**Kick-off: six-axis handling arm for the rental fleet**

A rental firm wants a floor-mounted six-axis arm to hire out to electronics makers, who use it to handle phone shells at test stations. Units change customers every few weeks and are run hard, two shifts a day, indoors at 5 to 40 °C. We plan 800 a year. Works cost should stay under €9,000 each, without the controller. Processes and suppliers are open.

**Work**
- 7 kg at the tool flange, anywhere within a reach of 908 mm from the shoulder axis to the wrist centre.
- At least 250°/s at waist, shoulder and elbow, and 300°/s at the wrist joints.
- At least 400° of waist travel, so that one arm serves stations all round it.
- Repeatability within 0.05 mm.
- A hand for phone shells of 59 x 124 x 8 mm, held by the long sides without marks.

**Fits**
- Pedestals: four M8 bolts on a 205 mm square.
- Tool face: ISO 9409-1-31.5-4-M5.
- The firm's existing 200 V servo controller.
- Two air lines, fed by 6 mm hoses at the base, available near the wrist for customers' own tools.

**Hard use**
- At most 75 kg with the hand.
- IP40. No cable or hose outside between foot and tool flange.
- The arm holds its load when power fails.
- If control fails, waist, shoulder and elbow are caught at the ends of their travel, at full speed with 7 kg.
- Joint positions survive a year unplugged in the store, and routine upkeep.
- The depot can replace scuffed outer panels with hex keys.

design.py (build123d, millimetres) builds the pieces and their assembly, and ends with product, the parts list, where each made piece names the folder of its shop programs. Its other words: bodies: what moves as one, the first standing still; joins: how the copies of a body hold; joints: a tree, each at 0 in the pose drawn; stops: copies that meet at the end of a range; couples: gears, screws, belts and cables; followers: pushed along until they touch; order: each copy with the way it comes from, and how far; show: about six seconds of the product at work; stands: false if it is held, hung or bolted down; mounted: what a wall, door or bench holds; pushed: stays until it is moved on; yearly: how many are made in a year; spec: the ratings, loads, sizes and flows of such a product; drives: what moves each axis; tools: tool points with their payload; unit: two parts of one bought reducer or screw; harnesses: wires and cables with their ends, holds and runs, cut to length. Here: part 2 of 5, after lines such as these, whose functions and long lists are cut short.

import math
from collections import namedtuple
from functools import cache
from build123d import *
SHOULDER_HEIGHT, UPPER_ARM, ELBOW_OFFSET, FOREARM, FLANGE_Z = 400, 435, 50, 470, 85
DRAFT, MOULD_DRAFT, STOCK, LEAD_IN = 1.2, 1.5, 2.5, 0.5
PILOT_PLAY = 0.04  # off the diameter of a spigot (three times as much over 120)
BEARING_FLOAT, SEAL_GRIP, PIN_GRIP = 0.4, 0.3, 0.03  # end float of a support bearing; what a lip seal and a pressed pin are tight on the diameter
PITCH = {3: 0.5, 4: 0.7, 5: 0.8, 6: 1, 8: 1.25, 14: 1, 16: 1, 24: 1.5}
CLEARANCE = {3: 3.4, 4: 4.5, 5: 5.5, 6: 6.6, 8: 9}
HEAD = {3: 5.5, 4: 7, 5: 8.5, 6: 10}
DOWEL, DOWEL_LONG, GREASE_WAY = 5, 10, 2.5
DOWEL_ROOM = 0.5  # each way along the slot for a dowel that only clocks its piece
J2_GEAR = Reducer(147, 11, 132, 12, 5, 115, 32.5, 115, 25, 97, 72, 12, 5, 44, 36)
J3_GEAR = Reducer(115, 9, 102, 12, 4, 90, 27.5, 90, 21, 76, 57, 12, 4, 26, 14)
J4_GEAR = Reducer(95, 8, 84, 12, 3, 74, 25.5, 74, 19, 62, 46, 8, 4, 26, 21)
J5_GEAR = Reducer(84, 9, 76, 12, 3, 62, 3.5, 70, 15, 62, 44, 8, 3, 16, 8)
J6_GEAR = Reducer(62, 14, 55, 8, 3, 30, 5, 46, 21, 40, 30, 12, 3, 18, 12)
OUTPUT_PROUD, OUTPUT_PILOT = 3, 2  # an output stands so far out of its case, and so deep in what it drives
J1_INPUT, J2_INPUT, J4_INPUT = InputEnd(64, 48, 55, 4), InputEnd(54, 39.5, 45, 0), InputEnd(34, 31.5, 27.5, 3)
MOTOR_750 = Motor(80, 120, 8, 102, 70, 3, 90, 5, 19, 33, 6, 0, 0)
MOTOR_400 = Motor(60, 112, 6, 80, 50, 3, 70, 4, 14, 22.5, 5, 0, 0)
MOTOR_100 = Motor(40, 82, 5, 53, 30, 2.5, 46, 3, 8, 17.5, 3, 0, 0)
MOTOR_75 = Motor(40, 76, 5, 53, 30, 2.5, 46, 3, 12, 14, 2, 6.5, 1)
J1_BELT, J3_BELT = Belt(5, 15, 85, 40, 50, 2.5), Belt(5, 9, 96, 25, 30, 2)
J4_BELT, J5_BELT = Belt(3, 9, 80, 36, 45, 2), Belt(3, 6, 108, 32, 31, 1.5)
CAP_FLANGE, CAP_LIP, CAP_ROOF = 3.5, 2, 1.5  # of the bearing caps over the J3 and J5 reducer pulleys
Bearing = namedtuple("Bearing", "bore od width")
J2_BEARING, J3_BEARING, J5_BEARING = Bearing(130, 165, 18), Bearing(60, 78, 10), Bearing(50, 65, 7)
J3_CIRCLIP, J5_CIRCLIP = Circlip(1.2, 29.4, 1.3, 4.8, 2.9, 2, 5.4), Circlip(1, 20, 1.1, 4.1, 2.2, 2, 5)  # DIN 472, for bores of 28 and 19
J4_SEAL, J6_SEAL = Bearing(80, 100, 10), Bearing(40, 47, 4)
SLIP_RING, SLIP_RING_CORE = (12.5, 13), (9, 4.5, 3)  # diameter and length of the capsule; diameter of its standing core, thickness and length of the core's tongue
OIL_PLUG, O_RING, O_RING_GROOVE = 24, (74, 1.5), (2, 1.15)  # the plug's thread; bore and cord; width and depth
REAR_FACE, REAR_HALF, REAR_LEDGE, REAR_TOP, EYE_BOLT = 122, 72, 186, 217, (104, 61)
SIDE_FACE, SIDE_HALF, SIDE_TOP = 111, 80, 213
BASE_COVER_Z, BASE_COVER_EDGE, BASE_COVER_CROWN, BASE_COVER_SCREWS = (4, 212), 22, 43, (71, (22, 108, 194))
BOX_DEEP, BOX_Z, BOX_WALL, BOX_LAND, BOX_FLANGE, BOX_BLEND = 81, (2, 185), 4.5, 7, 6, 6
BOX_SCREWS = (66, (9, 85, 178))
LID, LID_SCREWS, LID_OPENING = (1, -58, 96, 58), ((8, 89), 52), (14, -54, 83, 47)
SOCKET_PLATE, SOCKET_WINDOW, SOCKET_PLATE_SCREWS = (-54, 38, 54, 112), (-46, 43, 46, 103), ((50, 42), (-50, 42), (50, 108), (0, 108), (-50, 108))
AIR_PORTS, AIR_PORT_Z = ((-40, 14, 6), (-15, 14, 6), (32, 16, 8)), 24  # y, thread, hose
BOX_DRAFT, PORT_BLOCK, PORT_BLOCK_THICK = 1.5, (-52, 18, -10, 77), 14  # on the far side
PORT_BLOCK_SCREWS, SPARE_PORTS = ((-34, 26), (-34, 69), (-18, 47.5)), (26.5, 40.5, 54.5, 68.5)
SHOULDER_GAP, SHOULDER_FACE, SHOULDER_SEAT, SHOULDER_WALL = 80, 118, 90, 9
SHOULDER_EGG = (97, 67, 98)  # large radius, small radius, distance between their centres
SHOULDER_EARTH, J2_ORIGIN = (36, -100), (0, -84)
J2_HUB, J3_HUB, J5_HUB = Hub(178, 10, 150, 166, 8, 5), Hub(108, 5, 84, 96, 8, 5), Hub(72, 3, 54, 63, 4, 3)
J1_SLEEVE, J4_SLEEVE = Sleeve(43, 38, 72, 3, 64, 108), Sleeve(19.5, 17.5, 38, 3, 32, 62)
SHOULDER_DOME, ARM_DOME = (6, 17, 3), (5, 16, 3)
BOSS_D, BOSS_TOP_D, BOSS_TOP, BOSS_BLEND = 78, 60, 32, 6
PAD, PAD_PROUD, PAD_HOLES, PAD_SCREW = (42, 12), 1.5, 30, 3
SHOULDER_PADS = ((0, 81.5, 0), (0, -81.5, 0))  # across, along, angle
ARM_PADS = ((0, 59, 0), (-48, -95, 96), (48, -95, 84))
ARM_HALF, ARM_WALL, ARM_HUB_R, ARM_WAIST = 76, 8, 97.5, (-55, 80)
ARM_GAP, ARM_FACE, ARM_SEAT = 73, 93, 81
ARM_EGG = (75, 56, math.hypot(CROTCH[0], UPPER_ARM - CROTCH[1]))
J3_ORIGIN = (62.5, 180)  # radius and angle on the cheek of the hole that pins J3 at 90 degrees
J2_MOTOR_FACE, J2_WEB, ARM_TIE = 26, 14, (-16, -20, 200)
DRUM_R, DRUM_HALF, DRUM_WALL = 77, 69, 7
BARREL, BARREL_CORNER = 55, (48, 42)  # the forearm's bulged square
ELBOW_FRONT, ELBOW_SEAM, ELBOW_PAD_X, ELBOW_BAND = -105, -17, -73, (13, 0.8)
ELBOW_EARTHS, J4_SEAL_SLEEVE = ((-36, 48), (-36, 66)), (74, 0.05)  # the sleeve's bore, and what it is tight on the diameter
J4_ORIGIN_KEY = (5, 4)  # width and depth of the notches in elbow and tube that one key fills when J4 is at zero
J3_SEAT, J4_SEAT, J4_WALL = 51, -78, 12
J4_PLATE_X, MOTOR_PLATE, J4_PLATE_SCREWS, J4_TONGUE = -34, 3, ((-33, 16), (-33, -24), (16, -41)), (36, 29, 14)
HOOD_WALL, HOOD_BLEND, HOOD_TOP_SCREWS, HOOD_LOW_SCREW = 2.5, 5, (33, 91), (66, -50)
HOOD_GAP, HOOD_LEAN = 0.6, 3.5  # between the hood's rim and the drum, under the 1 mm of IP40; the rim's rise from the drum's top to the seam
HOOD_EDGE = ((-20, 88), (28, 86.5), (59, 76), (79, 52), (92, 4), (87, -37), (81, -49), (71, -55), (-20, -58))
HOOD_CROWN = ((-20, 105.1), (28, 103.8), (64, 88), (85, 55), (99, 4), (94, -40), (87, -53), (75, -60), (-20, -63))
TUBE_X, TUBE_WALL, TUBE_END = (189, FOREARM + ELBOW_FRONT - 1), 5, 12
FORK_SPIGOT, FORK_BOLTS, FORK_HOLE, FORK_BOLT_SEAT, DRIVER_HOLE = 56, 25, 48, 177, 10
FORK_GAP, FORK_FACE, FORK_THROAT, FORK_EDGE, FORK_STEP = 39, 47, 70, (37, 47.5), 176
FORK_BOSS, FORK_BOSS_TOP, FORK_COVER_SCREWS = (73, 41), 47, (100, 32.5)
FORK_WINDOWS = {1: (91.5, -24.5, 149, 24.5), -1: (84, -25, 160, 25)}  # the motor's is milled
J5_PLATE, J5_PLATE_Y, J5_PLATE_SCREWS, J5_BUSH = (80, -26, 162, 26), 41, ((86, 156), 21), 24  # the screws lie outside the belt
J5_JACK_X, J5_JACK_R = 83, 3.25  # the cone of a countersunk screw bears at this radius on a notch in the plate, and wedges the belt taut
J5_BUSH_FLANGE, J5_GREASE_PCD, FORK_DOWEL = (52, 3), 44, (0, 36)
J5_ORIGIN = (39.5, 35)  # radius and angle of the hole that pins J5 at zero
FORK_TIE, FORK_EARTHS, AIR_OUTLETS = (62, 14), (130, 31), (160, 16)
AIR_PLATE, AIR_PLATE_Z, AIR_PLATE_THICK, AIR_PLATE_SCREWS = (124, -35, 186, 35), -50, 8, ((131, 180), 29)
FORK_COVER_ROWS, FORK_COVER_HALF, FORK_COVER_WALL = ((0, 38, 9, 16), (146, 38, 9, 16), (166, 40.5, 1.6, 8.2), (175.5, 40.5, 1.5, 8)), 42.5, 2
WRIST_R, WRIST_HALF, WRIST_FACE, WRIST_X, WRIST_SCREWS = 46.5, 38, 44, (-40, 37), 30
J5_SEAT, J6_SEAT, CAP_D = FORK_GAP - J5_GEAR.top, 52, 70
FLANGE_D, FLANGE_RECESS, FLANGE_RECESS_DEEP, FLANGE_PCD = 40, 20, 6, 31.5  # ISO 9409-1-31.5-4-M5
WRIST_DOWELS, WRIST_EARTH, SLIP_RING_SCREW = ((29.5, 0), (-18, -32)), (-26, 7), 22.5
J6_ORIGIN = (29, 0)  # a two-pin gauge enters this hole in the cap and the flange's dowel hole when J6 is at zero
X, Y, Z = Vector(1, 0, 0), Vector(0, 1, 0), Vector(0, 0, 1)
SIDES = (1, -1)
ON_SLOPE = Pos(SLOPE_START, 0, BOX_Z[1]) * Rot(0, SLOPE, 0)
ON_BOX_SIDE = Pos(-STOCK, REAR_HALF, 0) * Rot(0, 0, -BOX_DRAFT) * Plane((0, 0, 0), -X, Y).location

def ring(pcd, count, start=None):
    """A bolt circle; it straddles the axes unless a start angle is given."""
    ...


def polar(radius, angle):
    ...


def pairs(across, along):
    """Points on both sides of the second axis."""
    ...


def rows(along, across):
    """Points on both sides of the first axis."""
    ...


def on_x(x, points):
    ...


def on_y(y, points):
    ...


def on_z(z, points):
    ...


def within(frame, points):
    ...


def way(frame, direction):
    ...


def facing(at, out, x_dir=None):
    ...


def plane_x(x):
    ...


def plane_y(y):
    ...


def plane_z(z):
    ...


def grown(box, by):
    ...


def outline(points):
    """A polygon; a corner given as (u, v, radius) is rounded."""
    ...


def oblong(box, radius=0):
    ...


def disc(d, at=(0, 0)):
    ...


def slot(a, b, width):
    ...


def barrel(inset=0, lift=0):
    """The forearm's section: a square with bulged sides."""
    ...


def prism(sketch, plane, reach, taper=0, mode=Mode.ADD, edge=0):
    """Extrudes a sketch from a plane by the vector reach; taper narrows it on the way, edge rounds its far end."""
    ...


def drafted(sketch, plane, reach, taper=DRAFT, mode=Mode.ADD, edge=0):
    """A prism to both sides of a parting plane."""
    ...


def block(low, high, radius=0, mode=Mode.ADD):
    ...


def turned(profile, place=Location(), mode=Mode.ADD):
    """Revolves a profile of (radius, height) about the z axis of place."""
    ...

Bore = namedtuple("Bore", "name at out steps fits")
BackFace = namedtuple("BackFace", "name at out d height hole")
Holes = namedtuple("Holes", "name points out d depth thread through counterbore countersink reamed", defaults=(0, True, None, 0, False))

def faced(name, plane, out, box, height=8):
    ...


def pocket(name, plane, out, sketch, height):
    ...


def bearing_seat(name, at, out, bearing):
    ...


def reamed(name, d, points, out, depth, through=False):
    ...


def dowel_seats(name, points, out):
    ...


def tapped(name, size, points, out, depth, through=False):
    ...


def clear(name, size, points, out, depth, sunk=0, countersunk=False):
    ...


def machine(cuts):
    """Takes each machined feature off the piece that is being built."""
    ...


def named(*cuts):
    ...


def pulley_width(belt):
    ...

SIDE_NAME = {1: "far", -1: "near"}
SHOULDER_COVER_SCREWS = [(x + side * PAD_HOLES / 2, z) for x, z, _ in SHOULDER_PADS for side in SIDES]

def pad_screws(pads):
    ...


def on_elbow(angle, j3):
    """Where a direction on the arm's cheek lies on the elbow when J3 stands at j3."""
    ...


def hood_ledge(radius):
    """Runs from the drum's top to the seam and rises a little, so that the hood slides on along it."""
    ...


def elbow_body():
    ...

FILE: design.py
@cache
def elbow_room():
    inside, plate = DRUM_R - DRUM_WALL, J4_PLATE_X + STOCK
    near, far = J3_BEARING.width + 3 - DRUM_HALF, J3_SEAT - 11
    with BuildPart() as room:
        prism(barrel(6, ELBOW_OFFSET), plane_x(J4_SEAT + J4_WALL), X * 70)
        block((-80, far, -20), (20, 60, 120), mode=Mode.SUBTRACT)
        turned([(0, near), (inside, near, 4), (inside, far), (0, far)], facing((0, 0, 0), Y))
        block((ELBOW_SEAM + STOCK + 1, -47, -50), (100, far, 110))
        for y, z in pairs(*HOOD_TOP_SCREWS):
            prism(slot((y, z), (y * 1.2, z + 12), 11), plane_x(ELBOW_SEAM + STOCK + 1), -X * 22, mode=Mode.SUBTRACT)
        (y, low), (_, high) = ELBOW_EARTHS
        prism(oblong((-60, low - 7, y + 7, high + 7), 5), plane_x(ELBOW_SEAM + STOCK), -X * (8 + STOCK), mode=Mode.SUBTRACT)
        block((-80, -65, -33), (plate, -26, 25), 3, Mode.SUBTRACT)
        block((-80, 6, -75), (plate, 26, -33), 3, Mode.SUBTRACT)
        turned([(0, -80), (J3_BEARING.od / 2 - 3, -80), (J3_BEARING.od / 2 - 3, near + 1), (20, near + 1), (20, far - 1), (J3_GEAR.pilot / 2 - STOCK, far - 1),
                (J3_GEAR.pilot / 2 - STOCK, J3_SEAT + STOCK), (J3_GEAR.od / 2 - 1, J3_SEAT + STOCK, 3), (J3_GEAR.od / 2 - 1, 80), (0, 80)], facing((0, 0, 0), Y))
        turned([(0, -115), (J4_GEAR.od / 2 - 1, -115), (J4_GEAR.od / 2 - 1, J4_SEAT - STOCK, 3), (J4_GEAR.pilot / 2 - STOCK, J4_SEAT - STOCK),
                (J4_GEAR.pilot / 2 - STOCK, -60), (0, -60)], facing(Z * ELBOW_OFFSET, X))
    return room.part


@cache
def elbow_boss():
    """Takes the hood's lower screw."""
    with BuildPart() as boss:
        block((44, -6, HOOD_LOW_SCREW[1] - 6), (HOOD_LOW_SCREW[0] + 2, 6, HOOD_LOW_SCREW[1] + 5), 1.5)
    return boss.part


J4_ORIGIN_NOTCH = slot(*[(share * BARREL_CORNER[0], -share * BARREL_CORNER[1]) for share in (0.92, 1.06)], J4_ORIGIN_KEY[0])
ELBOW_CUTS = named(
    *[faced(f"{name} face", plane_y(side * DRUM_HALF), Y * side, (-92, -92, 92, 92), 4) for side, name in SIDE_NAME.items()],
    Bore("J3 reducer seat", Y * DRUM_HALF, Y, [(J3_GEAR.od + 3, DRUM_HALF - J3_SEAT), (J3_GEAR.pilot, DRUM_HALF - J3_SEAT + J3_GEAR.depth + 1)], (J3_GEAR.pilot,)),
    tapped("J3 reducer screws", J3_GEAR.screw, on_y(J3_SEAT, ring(J3_GEAR.pcd, J3_GEAR.count)), Y, 11, True),
    bearing_seat("J3 bearing seat", -Y * DRUM_HALF, -Y, J3_BEARING),
    reamed("origin pin hole", 6, on_y(-DRUM_HALF, [polar(J3_ORIGIN[0], on_elbow(J3_ORIGIN[1], 90))]), -Y, 8),
    faced("front face", plane_x(ELBOW_FRONT), -X, (-60, -10, 60, 110), 5),
    pocket("origin notch", plane_x(ELBOW_FRONT + J4_ORIGIN_KEY[1]), -X, Pos(0, ELBOW_OFFSET) * J4_ORIGIN_NOTCH, J4_ORIGIN_KEY[1]),
    Bore("J4 reducer seat", Vector(ELBOW_FRONT, 0, ELBOW_OFFSET), -X, [(J4_SEAL.od, J4_SEAL.width), (J4_GEAR.od + 2, J4_SEAT - ELBOW_FRONT),
                                                                       (J4_GEAR.pilot, J4_SEAT + J4_GEAR.depth + 1 - ELBOW_FRONT)], (J4_SEAL.od, J4_GEAR.pilot)),
    tapped("J4 reducer screws", J4_GEAR.screw, on_x(J4_SEAT, [(y, z + ELBOW_OFFSET) for y, z in ring(J4_GEAR.pcd, J4_GEAR.count)]), -X, 7.5),
    pocket("hood seat", plane_x(ELBOW_SEAM), X, oblong((-70, DRUM_R + 0.3, 70, 125)), 4),
    pocket("hood boss", plane_x(HOOD_LOW_SCREW[0]), X, disc(24, (0, HOOD_LOW_SCREW[1])), 3),
    pocket("J4 motor plate seat", plane_x(J4_PLATE_X), X, oblong((-46, -40, 36, 33), 10.5) + oblong((7, -49.5, 36, 0), 10.5) + oblong((-14, -44, 36, 0), 10.5), 3),
    tapped("hood screws", 3, [*on_x(ELBOW_SEAM, pairs(*HOOD_TOP_SCREWS)), Vector(HOOD_LOW_SCREW[0], 0, HOOD_LOW_SCREW[1])], X, 8),
    tapped("J4 motor plate screws", 4, on_x(J4_PLATE_X, J4_PLATE_SCREWS), X, 9),
    pocket("earth seat", plane_x(ELBOW_SEAM), X, slot(*ELBOW_EARTHS, 21), STOCK + 0.5),
    tapped("earth screw", 4, on_x(ELBOW_SEAM, ELBOW_EARTHS), X, 8, True),
    pocket("top pad", plane_z(ELBOW_OFFSET + BARREL - 3), Z, oblong((ELBOW_PAD_X - PAD[1] / 2, -PAD[0] / 2, ELBOW_PAD_X + PAD[1] / 2, PAD[0] / 2), 3.5), 4),
    tapped("top pad holes", 4, on_z(ELBOW_OFFSET + BARREL - 3, rows(ELBOW_PAD_X, PAD_HOLES / 2)), Z, 5),
)


def make_elbow():
    with BuildPart() as elbow:
        add(elbow_body())
        add(elbow_room(), mode=Mode.SUBTRACT)
        add(elbow_boss())
        machine(ELBOW_CUTS)
    return elbow.part


J4_OUTPUT_X = FOREARM + J4_SEAT - J4_GEAR.top
TUBE_HUB_END = J4_OUTPUT_X + OUTPUT_PILOT
J4_OUTPUT_GRIP = 14


@cache
def forearm_tube_body():
    with BuildPart() as hub:
        prism(disc(J4_SEAL_SLEEVE[0] + 2 * STOCK), plane_x(TUBE_X[1]), X * 20)
        drafted(oblong((TUBE_X[0], -70, TUBE_HUB_END + STOCK + 0.5, 70)), plane_z(0), 60, mode=Mode.INTERSECT)
    with BuildPart() as body:
        prism(barrel(), plane_x(TUBE_X[0] - 10), X * 200)
        drafted(oblong((TUBE_X[0] - STOCK - 0.5, -70, TUBE_X[1] + STOCK + 0.5, 70)), plane_z(0), 60, mode=Mode.INTERSECT)
        add(hub.part)
    return body.part


@cache
def forearm_tube_room():
    start, end = TUBE_X[0] + TUBE_END, J4_OUTPUT_X - J4_OUTPUT_GRIP - 1.5
    with BuildPart() as room:
        drafted(barrel(TUBE_WALL), plane_x((start + end) / 2), (end - start) / 2, 0, edge=4)
        prism(disc(FORK_SPIGOT - 2 * STOCK), plane_x(start), -X * 20)
        prism(disc(J4_SLEEVE.opening - 4), plane_x(end), X * 25)
    return room.part


FORK_BOLT_POINTS = pairs(FORK_BOLTS, (FORK_BOLTS, -FORK_BOLTS))
FOREARM_TUBE_CUTS = named(
    faced("front face", plane_x(TUBE_X[0]), -X, (-60, -60, 60, 60), 5),
    Bore("fork register", X * TUBE_X[0], -X, [(FORK_SPIGOT, TUBE_END + 1)], (FORK_SPIGOT,)),
    tapped("fork bolts", 5, on_x(TUBE_X[0], FORK_BOLT_POINTS), -X, TUBE_END, True),
    reamed("fork dowel", DOWEL, on_x(TUBE_X[0], [FORK_DOWEL]), -X, 6),
    faced("hub end", plane_x(TUBE_HUB_END), X, (-50, -50, 50, 50), 5),
    pocket("sleeve seat", plane_x(TUBE_X[1]), X, disc(160) - disc(sum(J4_SEAL_SLEEVE)), TUBE_HUB_END - TUBE_X[1]),
    pocket("origin notch", plane_x(TUBE_X[1] - J4_ORIGIN_KEY[1]), X, J4_ORIGIN_NOTCH, J4_ORIGIN_KEY[1]),
    Bore("J4 output seat", X * TUBE_HUB_END, X, [(J4_GEAR.out_d, OUTPUT_PILOT), (J4_SLEEVE.collar + 0.2, OUTPUT_PILOT + J4_SLEEVE.thick), (J4_SLEEVE.opening, 19)], (J4_GEAR.out_d,)),
    clear("J4 output screws", J4_GEAR.out_screw, on_x(J4_OUTPUT_X, ring(J4_GEAR.out_pcd, J4_GEAR.out_count)), X, J4_OUTPUT_GRIP + 1.5),
    BackFace("J4 screw seat", X * (J4_OUTPUT_X - J4_OUTPUT_GRIP), X, J4_GEAR.out_pcd + 8, 4, J4_SLEEVE.opening),
)


def make_forearm_tube():
    with BuildPart() as tube:
        add(forearm_tube_body())
        add(forearm_tube_room(), mode=Mode.SUBTRACT)
        machine(FOREARM_TUBE_CUTS)
        chamfer(tube.faces().sort_by(Axis.X)[-1].outer_wire().edges(), LEAD_IN)
    return tube.part


def fork_section(crown):
    """Across the fork: a crowned top and bottom, four facets, and flat sides with their stock."""
    (y, z), wide = FORK_EDGE, FORK_FACE + 2 * STOCK
    low = z - (wide - y) / 2
    with BuildSketch() as sketch:
        with BuildLine():
            for s in SIDES:
                ThreePointArc((s * y, s * z), (0, s * crown), (-s * y, s * z))
                Polyline((-s * y, s * z), (-s * wide, s * low), (-s * wide, -s * low), (-s * y, -s * z))
        make_face()
    return sketch.sketch


@cache
def forearm_fork_body():
    flat, end = FORK_EDGE[1] + 2, TUBE_X[0] + 3 + STOCK + 0.5
    with BuildPart() as collar:
        prism(barrel(), plane_x(FORK_STEP - 10), X * 40)
        drafted(oblong((FORK_STEP - 2, -70, end, 70)), plane_z(0), 60, mode=Mode.INTERSECT)
    with BuildPart() as body:
        loft([plane_x(x) * fork_section(crown) for x, crown in ((0, flat), (FORK_THROAT - 5, flat), (FORK_STEP - 0.5, BARREL - 0.3))], ruled=True)
        revolve(plane_x(0) * (fork_section(flat) & oblong((-60, -60, 60, 0))), Axis.Y, 180)
        drafted(oblong((-70, -FORK_FACE - STOCK - 1, 200, FORK_FACE + STOCK + 1)), plane_z(0), 60, mode=Mode.INTERSECT)
        add(collar.part)
        prism(oblong(grown(AIR_PLATE, 0.5), 5), plane_z(-42), -Z * 13.5, 2)
        for at in rows(*FORK_BOSS):
            for side in SIDES:
                prism(disc(11, at), plane_z(side * 40), Z * side * (FORK_BOSS_TOP - 40), 3)
        drafted(oblong((-70, STOCK + 1 - FORK_GAP, FORK_THROAT - STOCK - 1, FORK_GAP - STOCK - 1), 8), plane_z(0), 60, -DRAFT, Mode.SUBTRACT)
    return body.part


@cache
def forearm_fork_room():
    with BuildPart() as room:
        block((FORK_THROAT + 6, -38, -41.5), (FORK_BOLT_SEAT - 1.5, 35, 41.5), 5)
        prism(disc(FORK_HOLE - 2 * STOCK), plane_x(170), X * 30)
        for side, window in FORK_WINDOWS.items():
            prism(oblong(grown(window, -STOCK * (side > 0)), 5), plane_y(0), Y * side * 56)
        prism(oblong((138, -24, 172, 24), 6), plane_z(-35), -Z * 25)
    return room.part


J5_BUSH_SEAT = FORK_FACE - J5_BUSH_FLANGE[1]
FOREARM_FORK_CUTS = named(
    faced("spigot end", plane_x(TUBE_X[0] + 3), X, (-60, -60, 60, 60), 5),
    pocket("spigot", plane_x(TUBE_X[0]), X, disc(160) - disc(FORK_SPIGOT - PILOT_PLAY), 3),
    Bore("cable way", X * (TUBE_X[0] + 3), X, [(FORK_HOLE, 18)], ()),
    clear("fork bolts", 5, on_x(TUBE_X[0], FORK_BOLT_POINTS), X, TUBE_X[0] - FORK_BOLT_SEAT + 1.5),
    dowel_seats("fork dowel", on_x(TUBE_X[0], [FORK_DOWEL]), X),
    BackFace("bolt seat", X * FORK_BOLT_SEAT, X, 81, 6, FORK_HOLE),
    pocket("air plate seat", plane_z(AIR_PLATE_Z), -Z, oblong((60, -60, AIR_PLATE[2] + 0.6, 60)), 6),
    *[pocket(f"{name} throat", plane_z(-side), Z * side, oblong((-75, -FORK_GAP, FORK_THROAT, FORK_GAP), 10.5), 53) for side, name in ((1, "upper"), (-1, "lower"))],
    tapped("air plate screws", 3, on_z(AIR_PLATE_Z, rows(*AIR_PLATE_SCREWS)), -Z, 5.5),
    *[tapped(f"{name} boss holes", 4, on_z(side * FORK_BOSS_TOP, rows(*FORK_BOSS)), Z * side, 6) for side, name in ((1, "upper"), (-1, "lower"))],
    *[cut for side, name in SIDE_NAME.items() for cut in (
        pocket(f"{name} face", plane_y(side * FORK_FACE), Y * side, oblong((-65, -65, FORK_STEP, 65)), 9),
        tapped(f"{name} cover screws", 3, on_y(side * FORK_FACE, rows(*FORK_COVER_SCREWS)), Y * side, 12, True))],
    Bore("J5 bush seat", Y * FORK_FACE, Y, [(J5_BUSH_FLANGE[0] + 2 * CAP_LIP + 1, J5_BUSH_FLANGE[1]), (J5_BUSH, FORK_FACE - FORK_GAP + 1)], (J5_BUSH,)),
    clear("J5 output screws", J5_GEAR.out_screw, on_y(J5_BUSH_SEAT, ring(J5_GEAR.out_pcd, J5_GEAR.out_count)), Y, J5_BUSH_SEAT - FORK_GAP),
    Holes("J5 grease ways", on_y(J5_BUSH_SEAT, ring(J5_GREASE_PCD, 2, 0)), Y, GREASE_WAY, J5_BUSH_SEAT - FORK_GAP),
    reamed("J5 origin hole", 4, on_y(-FORK_FACE, [polar(*J5_ORIGIN)]), -Y, FORK_FACE - FORK_GAP, True),
    pocket("J5 motor plate seat", plane_y(J5_PLATE_Y), Y, oblong(grown(J5_PLATE, 1.5), 7.5), FORK_FACE - J5_PLATE_Y),
    tapped("J5 motor plate screws", 3, on_y(J5_PLATE_Y, rows(*J5_PLATE_SCREWS)), Y, 6, True),
    pocket("J5 motor window", plane_y(J5_PLATE_Y - 8), Y, oblong(FORK_WINDOWS[1], 7.5), 8),
    tapped("J5 jack screw", 4, on_y(J5_PLATE_Y, [(J5_JACK_X, 0)]), Y, 6, True),
    Bore("J5 trunnion seat", -Y * FORK_FACE, -Y, [(J5_HUB.spigot, FORK_FACE - FORK_GAP + 1)], (J5_HUB.spigot,)),
    tapped("J5 trunnion screws", J5_HUB.screw, on_y(-FORK_FACE, ring(J5_HUB.pcd, J5_HUB.count)), -Y, FORK_FACE - FORK_GAP, True),
    tapped("cheek tie screw", 4, on_y(-FORK_FACE, [FORK_TIE]), -Y, FORK_FACE - FORK_GAP + 2, True),
    tapped("earth screw", 4, on_y(-FORK_FACE, rows(*FORK_EARTHS)), -Y, FORK_FACE - FORK_GAP + 2, True),
    Holes("driver holes", on_x(FORK_THROAT, FORK_BOLT_POINTS), -X, DRIVER_HOLE, 7),
)


def make_forearm_fork():
    with BuildPart() as fork:
        add(forearm_fork_body())
        add(forearm_fork_room(), mode=Mode.SUBTRACT)
        machine(FOREARM_FORK_CUTS)
        chamfer(fork.faces().sort_by(Axis.X)[-1].outer_wire().edges(), LEAD_IN)
    return fork.part


@cache
def wrist_housing_body():
    front = WRIST_FACE + STOCK + 0.5
    with BuildSketch() as side_view:
        Circle(WRIST_R)
        add(outline([polar(WRIST_R, 171), (WRIST_X[0], front), (WRIST_X[1], front), polar(WRIST_R, 14)]))
    with BuildPart() as body:
        drafted(side_view.sketch, plane_y(0), WRIST_HALF + 2)
    return body.part


WRIST_MOUTH, WRIST_WELL, EARTH_BAY = (-33.5, -26, 22, 21.5), (-22, -22, 22, 21.5), (-33.5, -22, 0, 14.5)  # milled round the J6 motor
MOUTH_FLOOR, WELL_FLOOR, ENCODER_WELL = 0, -20.5, (35, -33.5)


@cache
def wrist_housing_room():
    near = J5_BEARING.width + 3 - WRIST_HALF
    with BuildPart() as room:
        turned([(0, -45), (J5_BEARING.od / 2 - 2.5, -45), (J5_BEARING.od / 2 - 2.5, near), (WRIST_R - 6, near, 3), (WRIST_R - 6, J5_SEAT - 9, 3),
                (J5_GEAR.pilot / 2 - 2, J5_SEAT - 9), (J5_GEAR.pilot / 2 - 2, J5_SEAT + 2), (J5_GEAR.od / 2 - 1.5, J5_SEAT + 2), (J5_GEAR.od / 2 - 1.5, 45), (0, 45)], facing((0, 0, 0), Y))
        prism(oblong(grown(WRIST_MOUTH, -STOCK), 5), plane_z(MOUTH_FLOOR + STOCK), Z * 32)
        prism(oblong(grown(WRIST_WELL, -STOCK), 5), plane_z(WELL_FLOOR + STOCK), Z * 45)
        block((-45, WRIST_EARTH[1] - 7, -45), (WRIST_EARTH[0] + 6, J5_SEAT - 7, WELL_FLOOR + STOCK), 2, Mode.SUBTRACT)
    return room.part


J5_FLANGE_SCREWS = [(x, z) for x, z in ring(J5_GEAR.pcd, J5_GEAR.count) if z < 20 or x > WRIST_MOUTH[2]]  # three holes lie over the J6 motor's well and stay empty
WRIST_SCREW_POINTS = pairs(WRIST_SCREWS, (-WRIST_SCREWS, WRIST_SCREWS))
WRIST_HOUSING_CUTS = named(
    *[faced(f"{name} face", plane_y(side * WRIST_HALF), Y * side, (-50, -50, 50, 50), 3) for side, name in SIDE_NAME.items()],
    Bore("J5 reducer seat", Y * WRIST_HALF, Y, [(J5_GEAR.od + 0.5, WRIST_HALF - J5_SEAT), (J5_GEAR.pilot, WRIST_HALF - J5_SEAT + 10)], (J5_GEAR.pilot,)),
    tapped("J5 reducer screws", J5_GEAR.screw, on_y(J5_SEAT, J5_FLANGE_SCREWS), Y, 8),
    bearing_seat("J5 bearing seat", -Y * WRIST_HALF, -Y, J5_BEARING),
    faced("front face", plane_z(WRIST_FACE), Z, (-45, -45, 45, 45), 4),
    pocket("mouth", plane_z(MOUTH_FLOOR), Z, oblong(WRIST_MOUTH, 7.5), WRIST_FACE - MOUTH_FLOOR),
    pocket("motor well", plane_z(WELL_FLOOR), Z, oblong(WRIST_WELL, 7.5) + oblong(EARTH_BAY, 7.5), MOUTH_FLOOR - WELL_FLOOR),
    pocket("encoder well", plane_z(ENCODER_WELL[1]), Z, disc(ENCODER_WELL[0]), WELL_FLOOR - ENCODER_WELL[1]),
    tapped("earth screw", 4, on_z(WELL_FLOOR, [WRIST_EARTH]), Z, 7.5),
    tapped("J6 plate screws", 4, on_z(WRIST_FACE, WRIST_SCREW_POINTS), Z, 8),
    dowel_seats("J6 plate dowels", on_z(WRIST_FACE, WRIST_DOWELS), Z),
    reamed("J5 origin hole", 4, on_y(-WRIST_HALF, [polar(J5_ORIGIN[0], J5_ORIGIN[1] - 90)]), -Y, 5),
)


def make_wrist_housing():
    with BuildPart() as housing:
        add(wrist_housing_body())
        add(wrist_housing_room(), mode=Mode.SUBTRACT)
        machine(WRIST_HOUSING_CUTS)
    return housing.part


@cache
def box_form(wall, land):
    """The connector box's outside (no wall, land = -2), or its inside."""
    root, plan = plane_x(-STOCK), (-REAR_HALF, BOX_Z[0], REAR_HALF, BOX_Z[1] + 0.5)
    with BuildPart() as form:
        prism(oblong(grown(plan, -wall)), root, X * (BOX_DEEP + STOCK - land), BOX_DRAFT)
        prism(oblong((-50, -90, 150, 90)), Plane(ON_SLOPE).offset(-land), way(ON_SLOPE, Z * 80), mode=Mode.SUBTRACT)
        for side in SIDES:
            prism(outline([(55, side * (REAR_HALF - wall)), (90, side * (REAR_HALF - wall - 9)), (90, side * 80), (55, side * 80)]), plane_z(0), Z * 200, mode=Mode.SUBTRACT)
        if not wall:
            fillet([edge for edge in form.edges() if min(v.X for v in edge.vertices()) > 0 and edge.center().Z < BOX_Z[1] - 10], BOX_BLEND)
        prism(oblong(grown(plan, -wall), 6), root, X * 100, BOX_DRAFT, Mode.INTERSECT)
        for y, z in pairs(*BOX_SCREWS):
            low, high = z - (30 if z < 20 else 5.5), z + (30 if z > 170 else 5.5)
            inner, outer = sorted((y - math.copysign(5.5, y), y * 1.5))
            start = -STOCK if wall else BOX_FLANGE
            prism(oblong(grown((inner, low, outer, high), wall), 5 + wall), plane_x(start), X * 90, -1.5, Mode.SUBTRACT)
    return form.part


@cache
def connector_box_casting():
    with BuildPart() as casting:
        add(box_form(0, -2))
        add(box_form(BOX_WALL, BOX_LAND), mode=Mode.SUBTRACT)
    return casting.part

CONNECTOR_BOX_CUTS = named(
    faced("flange", plane_x(0), -X, (-80, -5, 80, 195), 4),
    clear("box screws", 4, on_x(0, pairs(*BOX_SCREWS)), -X, BOX_FLANGE),
    faced("rear face", plane_x(BOX_DEEP), X, (-75, 0, 75, 130), 3),
    pocket("socket window", plane_x(BOX_DEEP - BOX_LAND - 1), X, oblong(SOCKET_WINDOW, 5.5), BOX_LAND + 1),
    tapped("socket plate screws", 3, on_x(BOX_DEEP, SOCKET_PLATE_SCREWS), X, BOX_LAND, True),
    *[tapped(f"air ports M{size}", size, on_x(BOX_DEEP, [(y, AIR_PORT_Z) for y, m, _ in AIR_PORTS if m == size]), X, BOX_LAND, True) for size in (14, 16)],
    faced("lid seat", Plane(ON_SLOPE), way(ON_SLOPE, Z), (-4, -75, 102, 75), 3),
    pocket("lid opening", Plane(ON_SLOPE).offset(-BOX_LAND - 1), way(ON_SLOPE, Z), oblong(LID_OPENING, 5.5), BOX_LAND + 1),
    tapped("lid screws", 4, within(ON_SLOPE, on_z(0, rows(*LID_SCREWS))), way(ON_SLOPE, Z), BOX_LAND + 2, True),
)
BOX_SIDE_CUTS = named(tapped("port block screws", 3, within(ON_BOX_SIDE, on_z(0, PORT_BLOCK_SCREWS)), way(ON_BOX_SIDE, Z), BOX_WALL, True))


def make_connector_box():
    with BuildPart() as box:
        add(connector_box_casting())
        machine(CONNECTOR_BOX_CUTS | BOX_SIDE_CUTS)
    return box.part


# ---- Moulded covers. Each is its skin, less its room, with posts for its screws, less the wells in those posts.

Moulding = namedtuple("Moulding", "skin room posts wells")


def moulded(form):
    add(form.skin)
    add(form.room, mode=Mode.SUBTRACT)
    if form.posts:
        add(form.posts)
    add(form.wells, mode=Mode.SUBTRACT)


def dome_section(radius, rim, rise, inset):
    """Half of a domed cover's section, from its crown to its rim."""
    edge, floor = radius - inset - 0.3, -1 if inset > 0 else 0
    height = lambda r: rim + rise * (1 - (r / radius) ** 2) - inset
    with BuildSketch() as sketch:
        with BuildLine():
            Polyline((0, height(0)), (0, floor), (radius - inset, floor), (edge, height(edge)))
            Bezier((edge, height(edge)), (edge / 2, height(0)), (0, height(0)))
        make_face()
        fillet(sketch.vertices().sort_by_distance((edge, height(edge), 0))[0], 1 if inset > 0 else 3)
    return sketch.sketch


@cache
def dome(shape, rim, rise, inset=0):
    """An egg-shaped dome: a cap over each end and two ruled flanks between them."""
    large, small, apart = shape
    lean = math.degrees(math.asin((large - small) / apart))
    spoke = lambda radius, y, angle: Pos(0, y) * Rot(0, 0, angle) * (Plane.XZ * dome_section(radius, rim, rise, inset))
    with BuildPart() as body:
        revolve(spoke(large, 0, -lean), Axis.Z, 180 + 2 * lean)
        for angle in (-lean, 180 + lean):
            loft([spoke(large, 0, angle), spoke(small, -apart, angle)], ruled=True)
        revolve(spoke(small, -apart, 180 + lean), Axis((0, -apart, 0), Z), 180 - 2 * lean)
    return body.part


def screw_wells(points, size, foot, floor):
    """Wells for screw heads: each has a floor, and stands on the level foot."""
    r = HEAD[size] / 2 + 0.25
    with BuildPart() as wells:
        for at in points:
            turned([(0, foot), (CLEARANCE[size] / 2, foot), (CLEARANCE[size] / 2 + 0.05, foot + floor), (r, foot + floor), (r + 0.6, foot + 60), (0, foot + 60)], Pos(*at))
    return wells.part


def domed_cover(shape, sizes, pads, foot, boss=False):
    rim, rise, wall = sizes

    def roof(u, v):
        point, normal = max(dome(shape, rim, rise).find_intersection_points(Axis((u, v, 0), Z)), key=lambda hit: hit[0].Z)
        return Plane(point, z_dir=normal)

    def raised(long, wide, low, proud):
        with BuildPart() as lands:
            for u, v, angle in pads:
                with BuildPart():
                    prism(Pos(u, v) * Rot(0, 0, angle) * oblong((-long / 2, -wide / 2, long / 2, wide / 2), 2), plane_z(low), Z * 25, 1)
                    split(bisect_by=roof(u, v).offset(proud), keep=Keep.BOTTOM)
        return lands.part

    with BuildPart() as skin:
        add(dome(shape, rim, rise))
        if boss:
            turned([(0, 17), (BOSS_D / 2 + 2.5, 17), (BOSS_TOP_D / 2, BOSS_TOP, 3), (0, BOSS_TOP)], Rot(0, 0, 45))
            fillet([e for e in skin.edges(Select.NEW) if e.length > BOSS_TOP / 2], BOSS_BLEND)
        add(raised(*PAD, rim, PAD_PROUD))
    with BuildPart() as room:
        add(dome(shape, rim, rise, wall))
        if boss:
            turned([(0, 15), (BOSS_D / 2 + 0.2, 15), (BOSS_TOP_D / 2 - 1.5, BOSS_TOP - wall, 1), (0, BOSS_TOP - wall)], Rot(0, 0, 45))
        add(raised(PAD_HOLES - 2 * HEAD[PAD_SCREW], PAD[1] - 1.5 * wall, 0, PAD_PROUD - wall))
    with BuildPart() as posts:
        for at in pad_screws(pads):
            with BuildPart():
                prism(disc(HEAD[PAD_SCREW] + 4, at), plane_z(foot), Z * 50, -0.8)
                split(bisect_by=roof(*at).offset(-wall / 2), keep=Keep.BOTTOM)
    return Moulding(skin.part, room.part, posts.part, screw_wells(pad_screws(pads), PAD_SCREW, foot, wall))


SHOULDER_COVER_FOOT = SHOULDER_SEAT + J2_HUB.flange - SHOULDER_FACE


@cache
def shoulder_cover_form(boss):
    return domed_cover(SHOULDER_EGG, SHOULDER_DOME, SHOULDER_PADS, SHOULDER_COVER_FOOT, boss)


def make_shoulder_cover_near():
    with BuildPart() as cover:
        moulded(shoulder_cover_form(True))
    return cover.part


def make_shoulder_cover_far():
    with BuildPart() as cover:
        moulded(shoulder_cover_form(False))
    return cover.part


@cache
def arm_cover_form():
    return domed_cover(ARM_EGG, ARM_DOME, ARM_PADS, 0)


def make_arm_cover():
    with BuildPart() as cover:
        moulded(arm_cover_form())
    return cover.part


def forearm_shell(sections, wall):
    def section(half, crease, crown):
        foot, floor, half, crease = FORK_COVER_HALF - 0.9 * wall, -0.5 * wall, half - 0.7 * wall, crease - 0.8 * wall
        with BuildSketch() as sketch:
            with BuildLine():
                Polyline((-half, crease), (-foot, floor), (foot, floor), (half, crease))
                ThreePointArc((half, crease), (0, crown - wall), (-half, crease))
            make_face()
        return sketch.sketch

    with BuildPart() as shell:
        loft([plane_x(x) * section(*sizes) for x, *sizes in sections], ruled=True)
        revolve(plane_x(0) * (section(*sections[0][1:]) & oblong((0, -5, 60, 30))), Axis.Z, 180)
        prism(oblong((-60, -60, sections[-1][0] - wall - 0.05, 60)), plane_z(-2), Z * 25, MOULD_DRAFT, Mode.INTERSECT)
    return shell.part


@cache
def forearm_cover_form():
    screws = rows(*FORK_COVER_SCREWS)
    with BuildPart() as skin:
        add(forearm_shell(FORK_COVER_ROWS, 0))
        for x, y in screws:
            prism(oblong((x - 5.5, y * 0.92 - 7.5, x + 5.5, y * 0.92 + 7.5), 1), plane_z(8), Z * 4.6, 2)
    with BuildPart() as posts:
        for x, y in screws:
            prism(slot((x, y), (x, y * 1.25), 9), plane_z(0), Z * 15, -1)
        add(forearm_shell(FORK_COVER_ROWS, FORK_COVER_WALL / 2), mode=Mode.INTERSECT)
    return Moulding(skin.part, forearm_shell(FORK_COVER_ROWS, FORK_COVER_WALL), posts.part, screw_wells(screws, 3, 0, FORK_COVER_WALL))


def make_forearm_cover():
    with BuildPart() as cover:
        moulded(forearm_cover_form())
    return cover.part


def base_cover_shell(wall):
    """Lying on its rim: x across, y up the base, z outward."""
    half, start = SIDE_HALF - 0.5, -1 if wall else 0
    with BuildSketch() as bulge:
        with BuildLine():
            Polyline((-SIDE_HALF, BASE_COVER_EDGE - 1.1 * wall), (-SIDE_HALF, -2), (SIDE_HALF, -2), (SIDE_HALF, BASE_COVER_EDGE - 1.1 * wall))
            ThreePointArc((SIDE_HALF, BASE_COVER_EDGE - 1.1 * wall), (0, BASE_COVER_CROWN - wall), (-SIDE_HALF, BASE_COVER_EDGE - 1.1 * wall))
        make_face()
    with BuildPart() as shell:
        prism(oblong(grown((-half, BASE_COVER_Z[0], half, BASE_COVER_Z[1]), -wall), 8 - wall), plane_z(start), Z * 50, 2)
        prism(bulge.sketch, plane_y(0), Y * 220, mode=Mode.INTERSECT)
        fillet(shell.faces().sort_by(Axis.Z)[-1].edges(), 5 - wall)
        for x, y in pairs(*BASE_COVER_SCREWS):
            prism(slot((x, y), (x * 1.3, y), 10 + 2 * wall), plane_z(start if wall else 3), Z * 50, -MOULD_DRAFT, Mode.SUBTRACT)
    return shell.part


@cache
def base_cover_form():
    with BuildPart() as holes:
        for at in pairs(*BASE_COVER_SCREWS):
            prism(disc(CLEARANCE[4], at), plane_z(0), Z * 4, -1)
    return Moulding(base_cover_shell(0), base_cover_shell(3), None, holes.part)


def make_base_cover():
    with BuildPart() as cover:
        moulded(base_cover_form())
    return cover.part


def hood_shell(wall):
    def side_view(points):
        inward = [(0, -1), (0, -1), (-0.6, -0.8), (-0.9, -0.45), (-1, 0), (-0.95, 0.3), (-0.7, 0.7), (0, 1), (0, 1)]
        p = [Vector(x + wall * u, z + wall * v) for (x, z), (u, v) in zip(points, inward)]
        top, bottom = p[1] - p[0], p[8] - p[7]
        with BuildSketch() as sketch:
            with BuildLine():
                Line(p[8], p[0])
                Spline(*p, tangents=[top, top, *(b - a for a, b in zip(p[1:6], p[3:8])), bottom, bottom])
            make_face()
        return sketch.sketch

    half, corner = BARREL - wall, BARREL_CORNER[0] - wall
    with BuildSketch() as front_view:
        with BuildLine():
            for s in SIDES:
                TangentArc((s * half, ELBOW_OFFSET), (s * (corner - 8), 110), tangent=(0, 1))
            Polyline((-half, ELBOW_OFFSET), (-half, -75), (half, -75), (half, ELBOW_OFFSET))
            Line((8 - corner, 110), (corner - 8, 110))
        make_face()
    with BuildPart() as shell:
        loft([plane_y(y) * side_view(points) for y, points in ((-BARREL - 1, HOOD_EDGE), (0, HOOD_CROWN), (BARREL + 1, HOOD_EDGE))])
        prism(front_view.sketch, plane_x(ELBOW_SEAM - 2), X * 125, 1, Mode.INTERSECT)
        fillet([edge for edge in shell.edges().filter_by(GeomType.BSPLINE) if edge.center().X > ELBOW_SEAM], HOOD_BLEND - wall)
        for y, z in pairs(*HOOD_TOP_SCREWS):
            prism(slot((y, z), (y * 1.2, z + 20), 7.5 + 2 * wall), plane_x(ELBOW_SEAM + (-4 if wall else HOOD_WALL)), X * 110, -0.8, Mode.SUBTRACT)
        x, z = HOOD_LOW_SCREW
        prism(slot((0, z), (0, z - 20), 7.5 + 2 * wall), plane_x(x + HOOD_WALL - wall), X * 40, -1, Mode.SUBTRACT)
    return shell.part


@cache
def hood_trim():
    """All that lies in front of the hood's rim: the elbow's housing and its drum, whose draft the rim follows."""
    r = DRUM_R + HOOD_GAP
    low = polar(r, -65)[0]
    with BuildPart() as trim:
        prism(outline([(low, 0), (low, -120), (-70, -120), (-70, 160), (ELBOW_SEAM, 160), (ELBOW_SEAM, 0)]), plane_y(-100), Y * 200)
        drafted(disc(2 * r) + hood_ledge(r), plane_y(0), 100)
    return trim.part


@cache
def elbow_hood_form():
    with BuildPart() as holes:
        for at in ELBOW_CUTS["hood screws"].points:
            prism(disc(CLEARANCE[3]), Plane(at, z_dir=X), X * 4, -1)
    return Moulding(hood_shell(0), hood_shell(HOOD_WALL), None, holes.part)


def make_elbow_hood():
    with BuildPart() as hood:
        moulded(elbow_hood_form())
        add(hood_trim(), mode=Mode.SUBTRACT)
    return hood.part


# ---- Turned pieces. Profiles are (radius, height); hubs and trunnions seat on z = 0 and look outward along z.

def spigot(d):
    return (d - PILOT_PLAY * (1 if d <= 120 else 3)) / 2


def lead(radius, z, dr, dz):
    """A lead-in at a corner: the point on the end face, then the point on the round face."""
    return [(radius + dr * LEAD_IN, z), (radius, z + dz * LEAD_IN)]


def hub_holes(hub, countersunk=False):
    return clear("flange screws", hub.screw, on_z(hub.flange, ring(hub.pcd, hub.count)), Z, hub.flange, countersunk=countersunk)


def output_holes(gear, top, grip, sunk=0):
    return clear("output screws", gear.out_screw, on_z(top, ring(gear.out_pcd, gear.out_count)), Z, grip, sunk)


def hub_dowel(hub):
    return reamed("dowel", DOWEL, on_z(hub.flange, [(0, hub.pcd / 2)]), Z, hub.flange, True)


def hub_rim(hub, low):
    """From the end of a hub's spigot round its flange."""
    return [*lead(spigot(hub.spigot), low, -1, 1), (spigot(hub.spigot), 0), (hub.od / 2, 0), *lead(hub.od / 2, hub.flange, -1, -1)[::-1]]


def trunnion_profile(hub, bearing, cheek, shoulder, bore, mouth):
    """A hollow pin on which the support bearing floats, so that only the reducer locates the link; its bore flares for the cables."""
    end, land, pin, stop = -shoulder - bearing.width, bearing.bore / 2 + 2, (bearing.bore - PILOT_PLAY) / 2, shoulder - BEARING_FLOAT
    step = [(land, -stop), (land, -cheek)] if stop > cheek else []
    flare = (mouth - bore) / 2
    return [*lead(bore / 2, end, 1, 1)[::-1], *lead(pin, end, -1, 1), (pin, -stop), *step, *hub_rim(hub, -cheek),
            (mouth / 2, hub.flange), (bore / 2 + flare / 3, hub.flange - flare / 2), (bore / 2, hub.flange - 1.5 * flare)]


J2_OUTPUT_Z, J3_OUTPUT_Z, J2_HUB_WEB, J3_HUB_WEB = ARM_HALF + J2_GEAR.top - SHOULDER_SEAT, J3_SEAT + J3_GEAR.top - ARM_SEAT, 12, 8
COVER_THREADS = tapped("cover screws", PAD_SCREW, on_z(J2_HUB.flange, SHOULDER_COVER_SCREWS), Z, J2_HUB.flange, True)
FILLER_R = (OIL_PLUG - PITCH[OIL_PLUG]) / 2
J2_HUB_PROFILE = [(FILLER_R, J2_OUTPUT_Z), (J2_GEAR.out_d / 2, J2_OUTPUT_Z), *lead(J2_GEAR.out_d / 2, J2_OUTPUT_Z - OUTPUT_PILOT, 1, 1)[::-1], (59, J2_OUTPUT_Z - OUTPUT_PILOT),
                  (59, 4), (71.5, 4), (71.5, -2.5), *hub_rim(J2_HUB, -2.5), (76, J2_HUB.flange), (62, J2_OUTPUT_Z + J2_HUB_WEB), (FILLER_R, J2_OUTPUT_Z + J2_HUB_WEB)]
J2_HUB_CUTS = named(hub_holes(J2_HUB), hub_dowel(J2_HUB), COVER_THREADS, output_holes(J2_GEAR, J2_OUTPUT_Z + J2_HUB_WEB, J2_HUB_WEB),
                    clear("origin pin", 6, on_z(J2_HUB.flange, [J2_ORIGIN]), Z, J2_HUB.flange))
# Oil is filled up to this hole
OIL_FILLER = tapped("oil filler", OIL_PLUG, [Z * (J2_OUTPUT_Z + J2_HUB_WEB)], Z, J2_HUB_WEB, True)

# An input shaft is keyed into its reducer and to its pulley. The pulley runs between two ball bearings, so that none of the belt's pull reaches the gear.
# The inner bearing lies between a lip and a circlip, and takes the wave generator's thrust both ways; the end bearing floats in a cap, which is open toward the motor.
InputShaft = namedtuple("InputShaft", "gear motor belt bearing circlip end_bearing end_grip collar start bearing_z pulley_top key")  # heights from the reducer's seat
J5_PULLEY_REACH = MOTOR_100.reach - 2
J3_SHAFT = InputShaft(J3_GEAR, MOTOR_400, J3_BELT, Bearing(15, 28, 7), J3_CIRCLIP, Bearing(10, 19, 5), 0.01, 17.5, -4, 29.8, ARM_SEAT + MOTOR_400.reach - J3_SEAT, 12)
J5_SHAFT = InputShaft(J5_GEAR, MOTOR_100, J5_BELT, Bearing(8, 19, 6), J5_CIRCLIP, Bearing(6, 10, 3), 0.008, 10, 0, 15.6, J5_PLATE_Y + J5_PULLEY_REACH - J5_SEAT, 8)
SHAFT_FLOAT, SHAFT_GRIP, PULLEY_GAP = 0.2, 0.012, 0.5  # end float; what an inner ring is tight on the diameter; between pulley and cap
BearingCap = namedtuple("BearingCap", "shaft seat pilot room wall pcd screw edge")  # its seat's height from the reducer's; its open edge lies so far past the axis
J3_CAP_STEP = J3_HUB.flange + CAP_LIP + 0.5
J3_CAP = BearingCap(J3_SHAFT, ARM_SEAT + J3_CAP_STEP - J3_SEAT, 80, 55, 2.5, 70, 4, 7)
J5_CAP = BearingCap(J5_SHAFT, FORK_FACE - J5_SEAT, J5_BUSH_FLANGE[0], 34.5, 1.5, J5_GEAR.out_pcd, 3, 4.5)


def cap_threads(cap, z, depth, through=False):
    return tapped("cap screws", cap.screw, on_z(z, ring(cap.pcd, 2, 90 * (cap is J5_CAP))), Z, depth, through)


def input_top(gear):
    return gear.top - OUTPUT_PROUD


def bearing_bore(shaft, mouth, top, shift):
    """The seat and lip for an input shaft's bearing, from the top down to the mouth; shift leads from the reducer's heights to the piece's."""
    r, lip = shaft.bearing.od / 2, shaft.bearing_z + shaft.bearing.width + SHAFT_FLOAT + shift
    return [(r - 1.5, top), (r - 1.5, lip), (r, lip), *lead(r, mouth, 1, 1)[::-1]]


def circlip_groove(shaft, shift):
    """The section of the DIN 472 groove under an input shaft's bearing."""
    clip, r = shaft.circlip, shaft.bearing.od / 2
    low = shaft.bearing_z - clip.thick + shift
    return [(r, low), (clip.groove / 2, low), (clip.groove / 2, low + clip.groove_wide), (r, low + clip.groove_wide)]


J3_HUB_BOSS, J3_HUB_GROOVE = (19, 8.5), circlip_groove(J3_SHAFT, J3_SEAT - ARM_SEAT)
J3_HUB_PROFILE = [*bearing_bore(J3_SHAFT, J3_OUTPUT_Z, J3_HUB_BOSS[1], J3_SEAT - ARM_SEAT), (J3_GEAR.out_d / 2, J3_OUTPUT_Z),
                  *lead(J3_GEAR.out_d / 2, J3_OUTPUT_Z - OUTPUT_PILOT, 1, 1)[::-1], *hub_rim(J3_HUB, J3_OUTPUT_Z - OUTPUT_PILOT), (spigot(J3_CAP.pilot), J3_HUB.flange),
                  *lead(spigot(J3_CAP.pilot), J3_CAP_STEP, -1, -1)[::-1], (J3_HUB_BOSS[0], J3_CAP_STEP), J3_HUB_BOSS]
J3_HUB_SUNK = J3_CAP_STEP - J3_OUTPUT_Z - J3_HUB_WEB
J3_HUB_CUTS = named(hub_holes(J3_HUB), output_holes(J3_GEAR, J3_CAP_STEP, J3_CAP_STEP - J3_OUTPUT_Z, J3_HUB_SUNK), cap_threads(J3_CAP, J3_CAP_STEP, 8))
# The close spigot centres this hub, so its dowel stands in a radial slot
J3_HUB_SLOT = pocket("dowel slot", plane_z(-0.5), Z, slot(*[(0, J3_HUB.pcd / 2 + side * DOWEL_ROOM) for side in SIDES], DOWEL + PILOT_PLAY), J3_HUB.flange + 0.5)
J2_TRUNNION_PROFILE = trunnion_profile(J2_HUB, J2_BEARING, SHOULDER_SEAT - SHOULDER_GAP, SHOULDER_SEAT - ARM_HALF, 121, 142)
J2_TRUNNION_CUTS = named(hub_holes(J2_HUB), COVER_THREADS)
J3_TRUNNION_PROFILE = trunnion_profile(J3_HUB, J3_BEARING, ARM_SEAT - ARM_GAP, ARM_SEAT - DRUM_HALF, 52, 76)
J3_TRUNNION_CUTS = named(hub_holes(J3_HUB))
J5_TRUNNION_PROFILE = trunnion_profile(J5_HUB, J5_BEARING, FORK_FACE - WRIST_HALF - BEARING_FLOAT, FORK_FACE - WRIST_HALF, 44, 52)
J5_TRUNNION_CUTS = named(hub_holes(J5_HUB, True))  # the wrist's cable loop slides over these screws


def make_j2_drive_hub():
    with BuildPart() as hub:
        turned(J2_HUB_PROFILE)
        machine(J2_HUB_CUTS | named(OIL_FILLER))
    return hub.part


def make_j3_drive_hub():
    with BuildPart() as hub:
        turned(J3_HUB_PROFILE)
        turned(J3_HUB_GROOVE, mode=Mode.SUBTRACT)
        machine(J3_HUB_CUTS | named(J3_HUB_SLOT))
    return hub.part


def make_j2_trunnion():
    with BuildPart() as trunnion:
        turned(J2_TRUNNION_PROFILE)
        machine(J2_TRUNNION_CUTS)
    return trunnion.part


def make_j3_trunnion():
    with BuildPart() as trunnion:
        turned(J3_TRUNNION_PROFILE)
        machine(J3_TRUNNION_CUTS)
    return trunnion.part


def make_j5_trunnion():
    with BuildPart() as trunnion:
        turned(J5_TRUNNION_PROFILE)
        machine(J5_TRUNNION_CUTS)
    return trunnion.part


def key_top(motor):
    return motor.shaft / 2 + 0.4 * motor.key


def keyway(motor):
    block((0, -motor.key / 2, -60), (key_top(motor) + 0.2, motor.key / 2, 60), mode=Mode.SUBTRACT)


def input_shaft_profile(shaft):
    r, top, step = spigot(shaft.motor.shaft), input_top(shaft.gear), shaft.pulley_top + PULLEY_GAP
    seat, journal = (shaft.bearing.bore + SHAFT_GRIP) / 2, (shaft.end_bearing.bore + shaft.end_grip) / 2
    shoulder, end = shaft.pulley_top - pulley_width(shaft.belt), step + shaft.end_bearing.width
    return [(0, shaft.start), *lead(r, shaft.start, -1, 1), (r, top), (shaft.collar / 2, top), (shaft.collar / 2, shaft.bearing_z), (seat, shaft.bearing_z),
            (seat, shoulder - 1.5), (r, shoulder - 0.5), *lead(r, step, -1, -1)[::-1], (journal, step), *lead(journal, end, -1, -1)[::-1], (0, end)]


def key_places(shaft):
    floor = key_top(shaft.motor) - shaft.motor.key
    return {"gear key seat": facing((floor, 0, (shaft.start + input_top(shaft.gear)) / 2), X, Z),
            "pulley key seat": facing((floor, 0, shaft.pulley_top - pulley_width(shaft.belt) / 2), X, Z)}


def key_outline(shaft):
    return slot(*pairs((shaft.key - shaft.motor.key) / 2, 0), shaft.motor.key)


def key_seats(shaft):
    return named(*[pocket(name, Plane(place), X, key_outline(shaft), shaft.motor.key) for name, place in key_places(shaft).items()])


# A screw in this thread draws the end bearing on, so that no force passes the inner bearing's balls
J3_DRAW_THREAD = tapped("draw thread", 4, [Z * (J3_SHAFT.pulley_top + PULLEY_GAP + J3_SHAFT.end_bearing.width)], Z, 6)


def input_shaft(shaft, *holes):
    with BuildPart() as piece:
        turned(input_shaft_profile(shaft))
        machine(key_seats(shaft) | named(*holes))
    return piece.part


def make_j3_input_shaft():
    return input_shaft(J3_SHAFT, J3_DRAW_THREAD)


def make_j5_input_shaft():
    return input_shaft(J5_SHAFT)


def cap_ceiling(cap):
    return cap.shaft.pulley_top + PULLEY_GAP - cap.seat


def cap_profile(cap):
    bearing, ceiling, inside, rim = cap.shaft.end_bearing, cap_ceiling(cap), cap.room / 2, cap.pilot / 2 + CAP_LIP
    top = ceiling + bearing.width
    return [(bearing.od / 2, top), *lead(bearing.od / 2, ceiling, 1, 1)[::-1], (inside, ceiling), (inside, 0), (cap.pilot / 2, 0), *lead(cap.pilot / 2, -CAP_LIP, 1, 1)[::-1],
            (rim, -CAP_LIP), (rim, CAP_FLANGE), (inside + cap.wall, CAP_FLANGE), (inside + cap.wall, ceiling + CAP_ROOF), (bearing.od / 2 + 3, top)]


def cap_cuts(cap):
    heads = [at for at in ring(J5_GEAR.out_pcd, J5_GEAR.out_count) + ring(J5_GREASE_PCD, 2) if at[1] > 0]
    out = cap.pilot / 2 + CAP_LIP + 1
    return named(pocket("belt way", plane_z(cap_ceiling(cap)), -Z, oblong((-out, -out, out, -cap.edge)), cap_ceiling(cap) + CAP_LIP),
                 clear("screws", cap.screw, on_z(0, ring(cap.pcd, 2, 0)), -Z, CAP_FLANGE),
                 *[Holes("room for heads", on_z(0, heads), -Z, HEAD[J5_GEAR.out_screw] + 0.7, CAP_FLANGE)] * (cap is J5_CAP))


def bearing_cap(cap):
    with BuildPart() as piece:
        turned(cap_profile(cap))
        machine(cap_cuts(cap))
    return piece.part


def make_j3_bearing_cap():
    return bearing_cap(J3_CAP)


def make_j5_bearing_cap():
    return bearing_cap(J5_CAP)


# A pin and bush coupling: it is fast on the motor's shaft, and drives six pins in the reducer's input through rubber bushes.
# It clears the input all round and endwise, so that the motor's bearings and the reducer's each run in their own place.
COUPLING_D, COUPLING_GAP, COUPLING_TOP, COUPLING_HUB, COUPLING_BUSH, SHAFT_COLLAR = 58, 1, 6, 23, (9, 4), 7  # heights from the input's end, the collar's from the motor
COUPLING_SEAT = ARM_HALF - J2_INPUT.below - J2_MOTOR_FACE - SHAFT_COLLAR
J2_COUPLING_PROFILE = [(MOTOR_750.shaft / 2, -COUPLING_HUB), *lead(J2_GEAR.bore / 2 - COUPLING_GAP, -COUPLING_HUB, -1, 1), (J2_GEAR.bore / 2 - COUPLING_GAP, COUPLING_GAP),
                       (COUPLING_D / 2, COUPLING_GAP), (COUPLING_D / 2, COUPLING_TOP), (MOTOR_750.shaft / 2 + 3, COUPLING_TOP), (MOTOR_750.shaft / 2 + 3, COUPLING_SEAT),
                       *lead(MOTOR_750.shaft / 2, COUPLING_SEAT, 1, -1)]
J2_COUPLING_CUTS = named(Holes("bush seats", on_z(COUPLING_GAP, ring(J2_INPUT.pcd, 6)), -Z, DOWEL + 1, COUPLING_TOP - COUPLING_GAP, counterbore=COUPLING_BUSH))


def make_j2_coupling():
    with BuildPart() as coupling:
        turned(J2_COUPLING_PROFILE)
        machine(J2_COUPLING_CUTS)
        keyway(MOTOR_750)
    return coupling.part


def seal_sleeve_profile(stock=0):
    """Stock is left on bore and track; the lip goes on over a lead-in of 1 in 3."""
    bore, track, long = J4_SEAL_SLEEVE[0] / 2, J4_SEAL.bore / 2, TUBE_HUB_END - TUBE_X[1]
    return [(bore - stock, LEAD_IN + stock), (bore + LEAD_IN, 0), (track + stock, 0), (track + stock, long - 3 * (LEAD_IN + stock)), (track - LEAD_IN, long), (bore - stock, long)]


def make_j4_seal_sleeve():
    """The track of the J4 lip seal: hardened, plunge-ground to Ra 0.4 and pressed onto the tube's hub."""
    with BuildPart() as sleeve:
        turned(seal_sleeve_profile())
    return sleeve.part


def sleeve_profile(sleeve):
    end = sleeve.thick - sleeve.length
    return [(sleeve.bore / 2, end), (sleeve.od / 2 - 0.3, end), (sleeve.od / 2, end + 0.3), (sleeve.od / 2, 0), (sleeve.collar / 2, 0), (sleeve.collar / 2, sleeve.thick),
            (sleeve.bore / 2 + 2, sleeve.thick), (sleeve.bore / 2, 0.5)]


def make_j1_cable_sleeve():
    with BuildPart() as sleeve:
        turned(sleeve_profile(J1_SLEEVE))
    return sleeve.part


def make_j4_cable_sleeve():
    with BuildPart() as sleeve:
        turned(sleeve_profile(J4_SLEEVE))
    return sleeve.part


# The bush slides through the cheek into the J5 output, and the output screws hold it. Two long screws in place of its grease plugs jack it out.
BUSH_TIP = FORK_GAP - OUTPUT_PILOT - J5_BUSH_SEAT
J5_BUSH_PROFILE = [*bearing_bore(J5_SHAFT, BUSH_TIP, J5_BUSH_FLANGE[1], J5_SEAT - J5_BUSH_SEAT), *lead(spigot(J5_BUSH), BUSH_TIP, -1, 1), (spigot(J5_BUSH), 0),
                   (J5_BUSH_FLANGE[0] / 2, 0), *lead(J5_BUSH_FLANGE[0] / 2, J5_BUSH_FLANGE[1], -1, -1)[::-1]]
J5_BUSH_GROOVE = circlip_groove(J5_SHAFT, J5_SEAT - J5_BUSH_SEAT)
J5_BUSH_CUTS = named(output_holes(J5_GEAR, J5_BUSH_FLANGE[1], J5_BUSH_FLANGE[1]),
                     tapped("grease plugs", 5, on_z(J5_BUSH_FLANGE[1], ring(J5_GREASE_PCD, 2, 0)), Z, J5_BUSH_FLANGE[1], True),
                     cap_threads(J5_CAP, J5_BUSH_FLANGE[1], J5_BUSH_FLANGE[1], True))


def make_j5_centring_bush():
    with BuildPart() as bush:
        turned(J5_BUSH_PROFILE)
        turned(J5_BUSH_GROOVE, mode=Mode.SUBTRACT)
        machine(J5_BUSH_CUTS)
    return bush.part


J6_OUTPUT_Z, RECESS_Z, LINER, LINER_WALL, SCREW_SUNK = J6_SEAT + J6_GEAR.top, FLANGE_Z - FLANGE_RECESS_DEEP, 5, 0.5, 4.5
SLIP_RING_Z, J6_SEAL_Z = RECESS_Z - SLIP_RING[1], J6_OUTPUT_Z - OUTPUT_PROUD
LINER_Z = (WRIST_FACE - MOTOR_75.length, SLIP_RING_Z - SLIP_RING_CORE[2] - 1)
LINER_FORK, LINER_FORK_Z = 10, (LINER_Z[1] - 3, SLIP_RING_Z - 0.5)
CAP_SEAT, CAP_TOP = J6_SEAT + J6_GEAR.flange, J6_SEAL_Z + J6_SEAL.width
J6_GREASE_WAYS = [Vector(*polar(1, angle)) for angle in (45, 135)]  # inlet and outlet, on the far side
WRIST_CAP_PROFILE = [*lead(J6_GEAR.od / 2 + 0.02, J6_SEAT + 0.3, 1, 1)[::-1], (CAP_D / 2, J6_SEAT + 0.3), (CAP_D / 2, CAP_TOP - 2), (CAP_D / 2 - 2, CAP_TOP),
                     *lead(J6_SEAL.od / 2, CAP_TOP, 1, -1), (J6_SEAL.od / 2, CAP_SEAT), (J6_GEAR.od / 2 + 0.02, CAP_SEAT)]
WRIST_CAP_CUTS = named(clear("reducer screws", J6_GEAR.screw, on_z(CAP_TOP, ring(J6_GEAR.pcd, J6_GEAR.count)), Z, CAP_TOP - CAP_SEAT, SCREW_SUNK),
                       reamed("origin hole", 4, on_z(CAP_TOP, [J6_ORIGIN]), Z, 4))
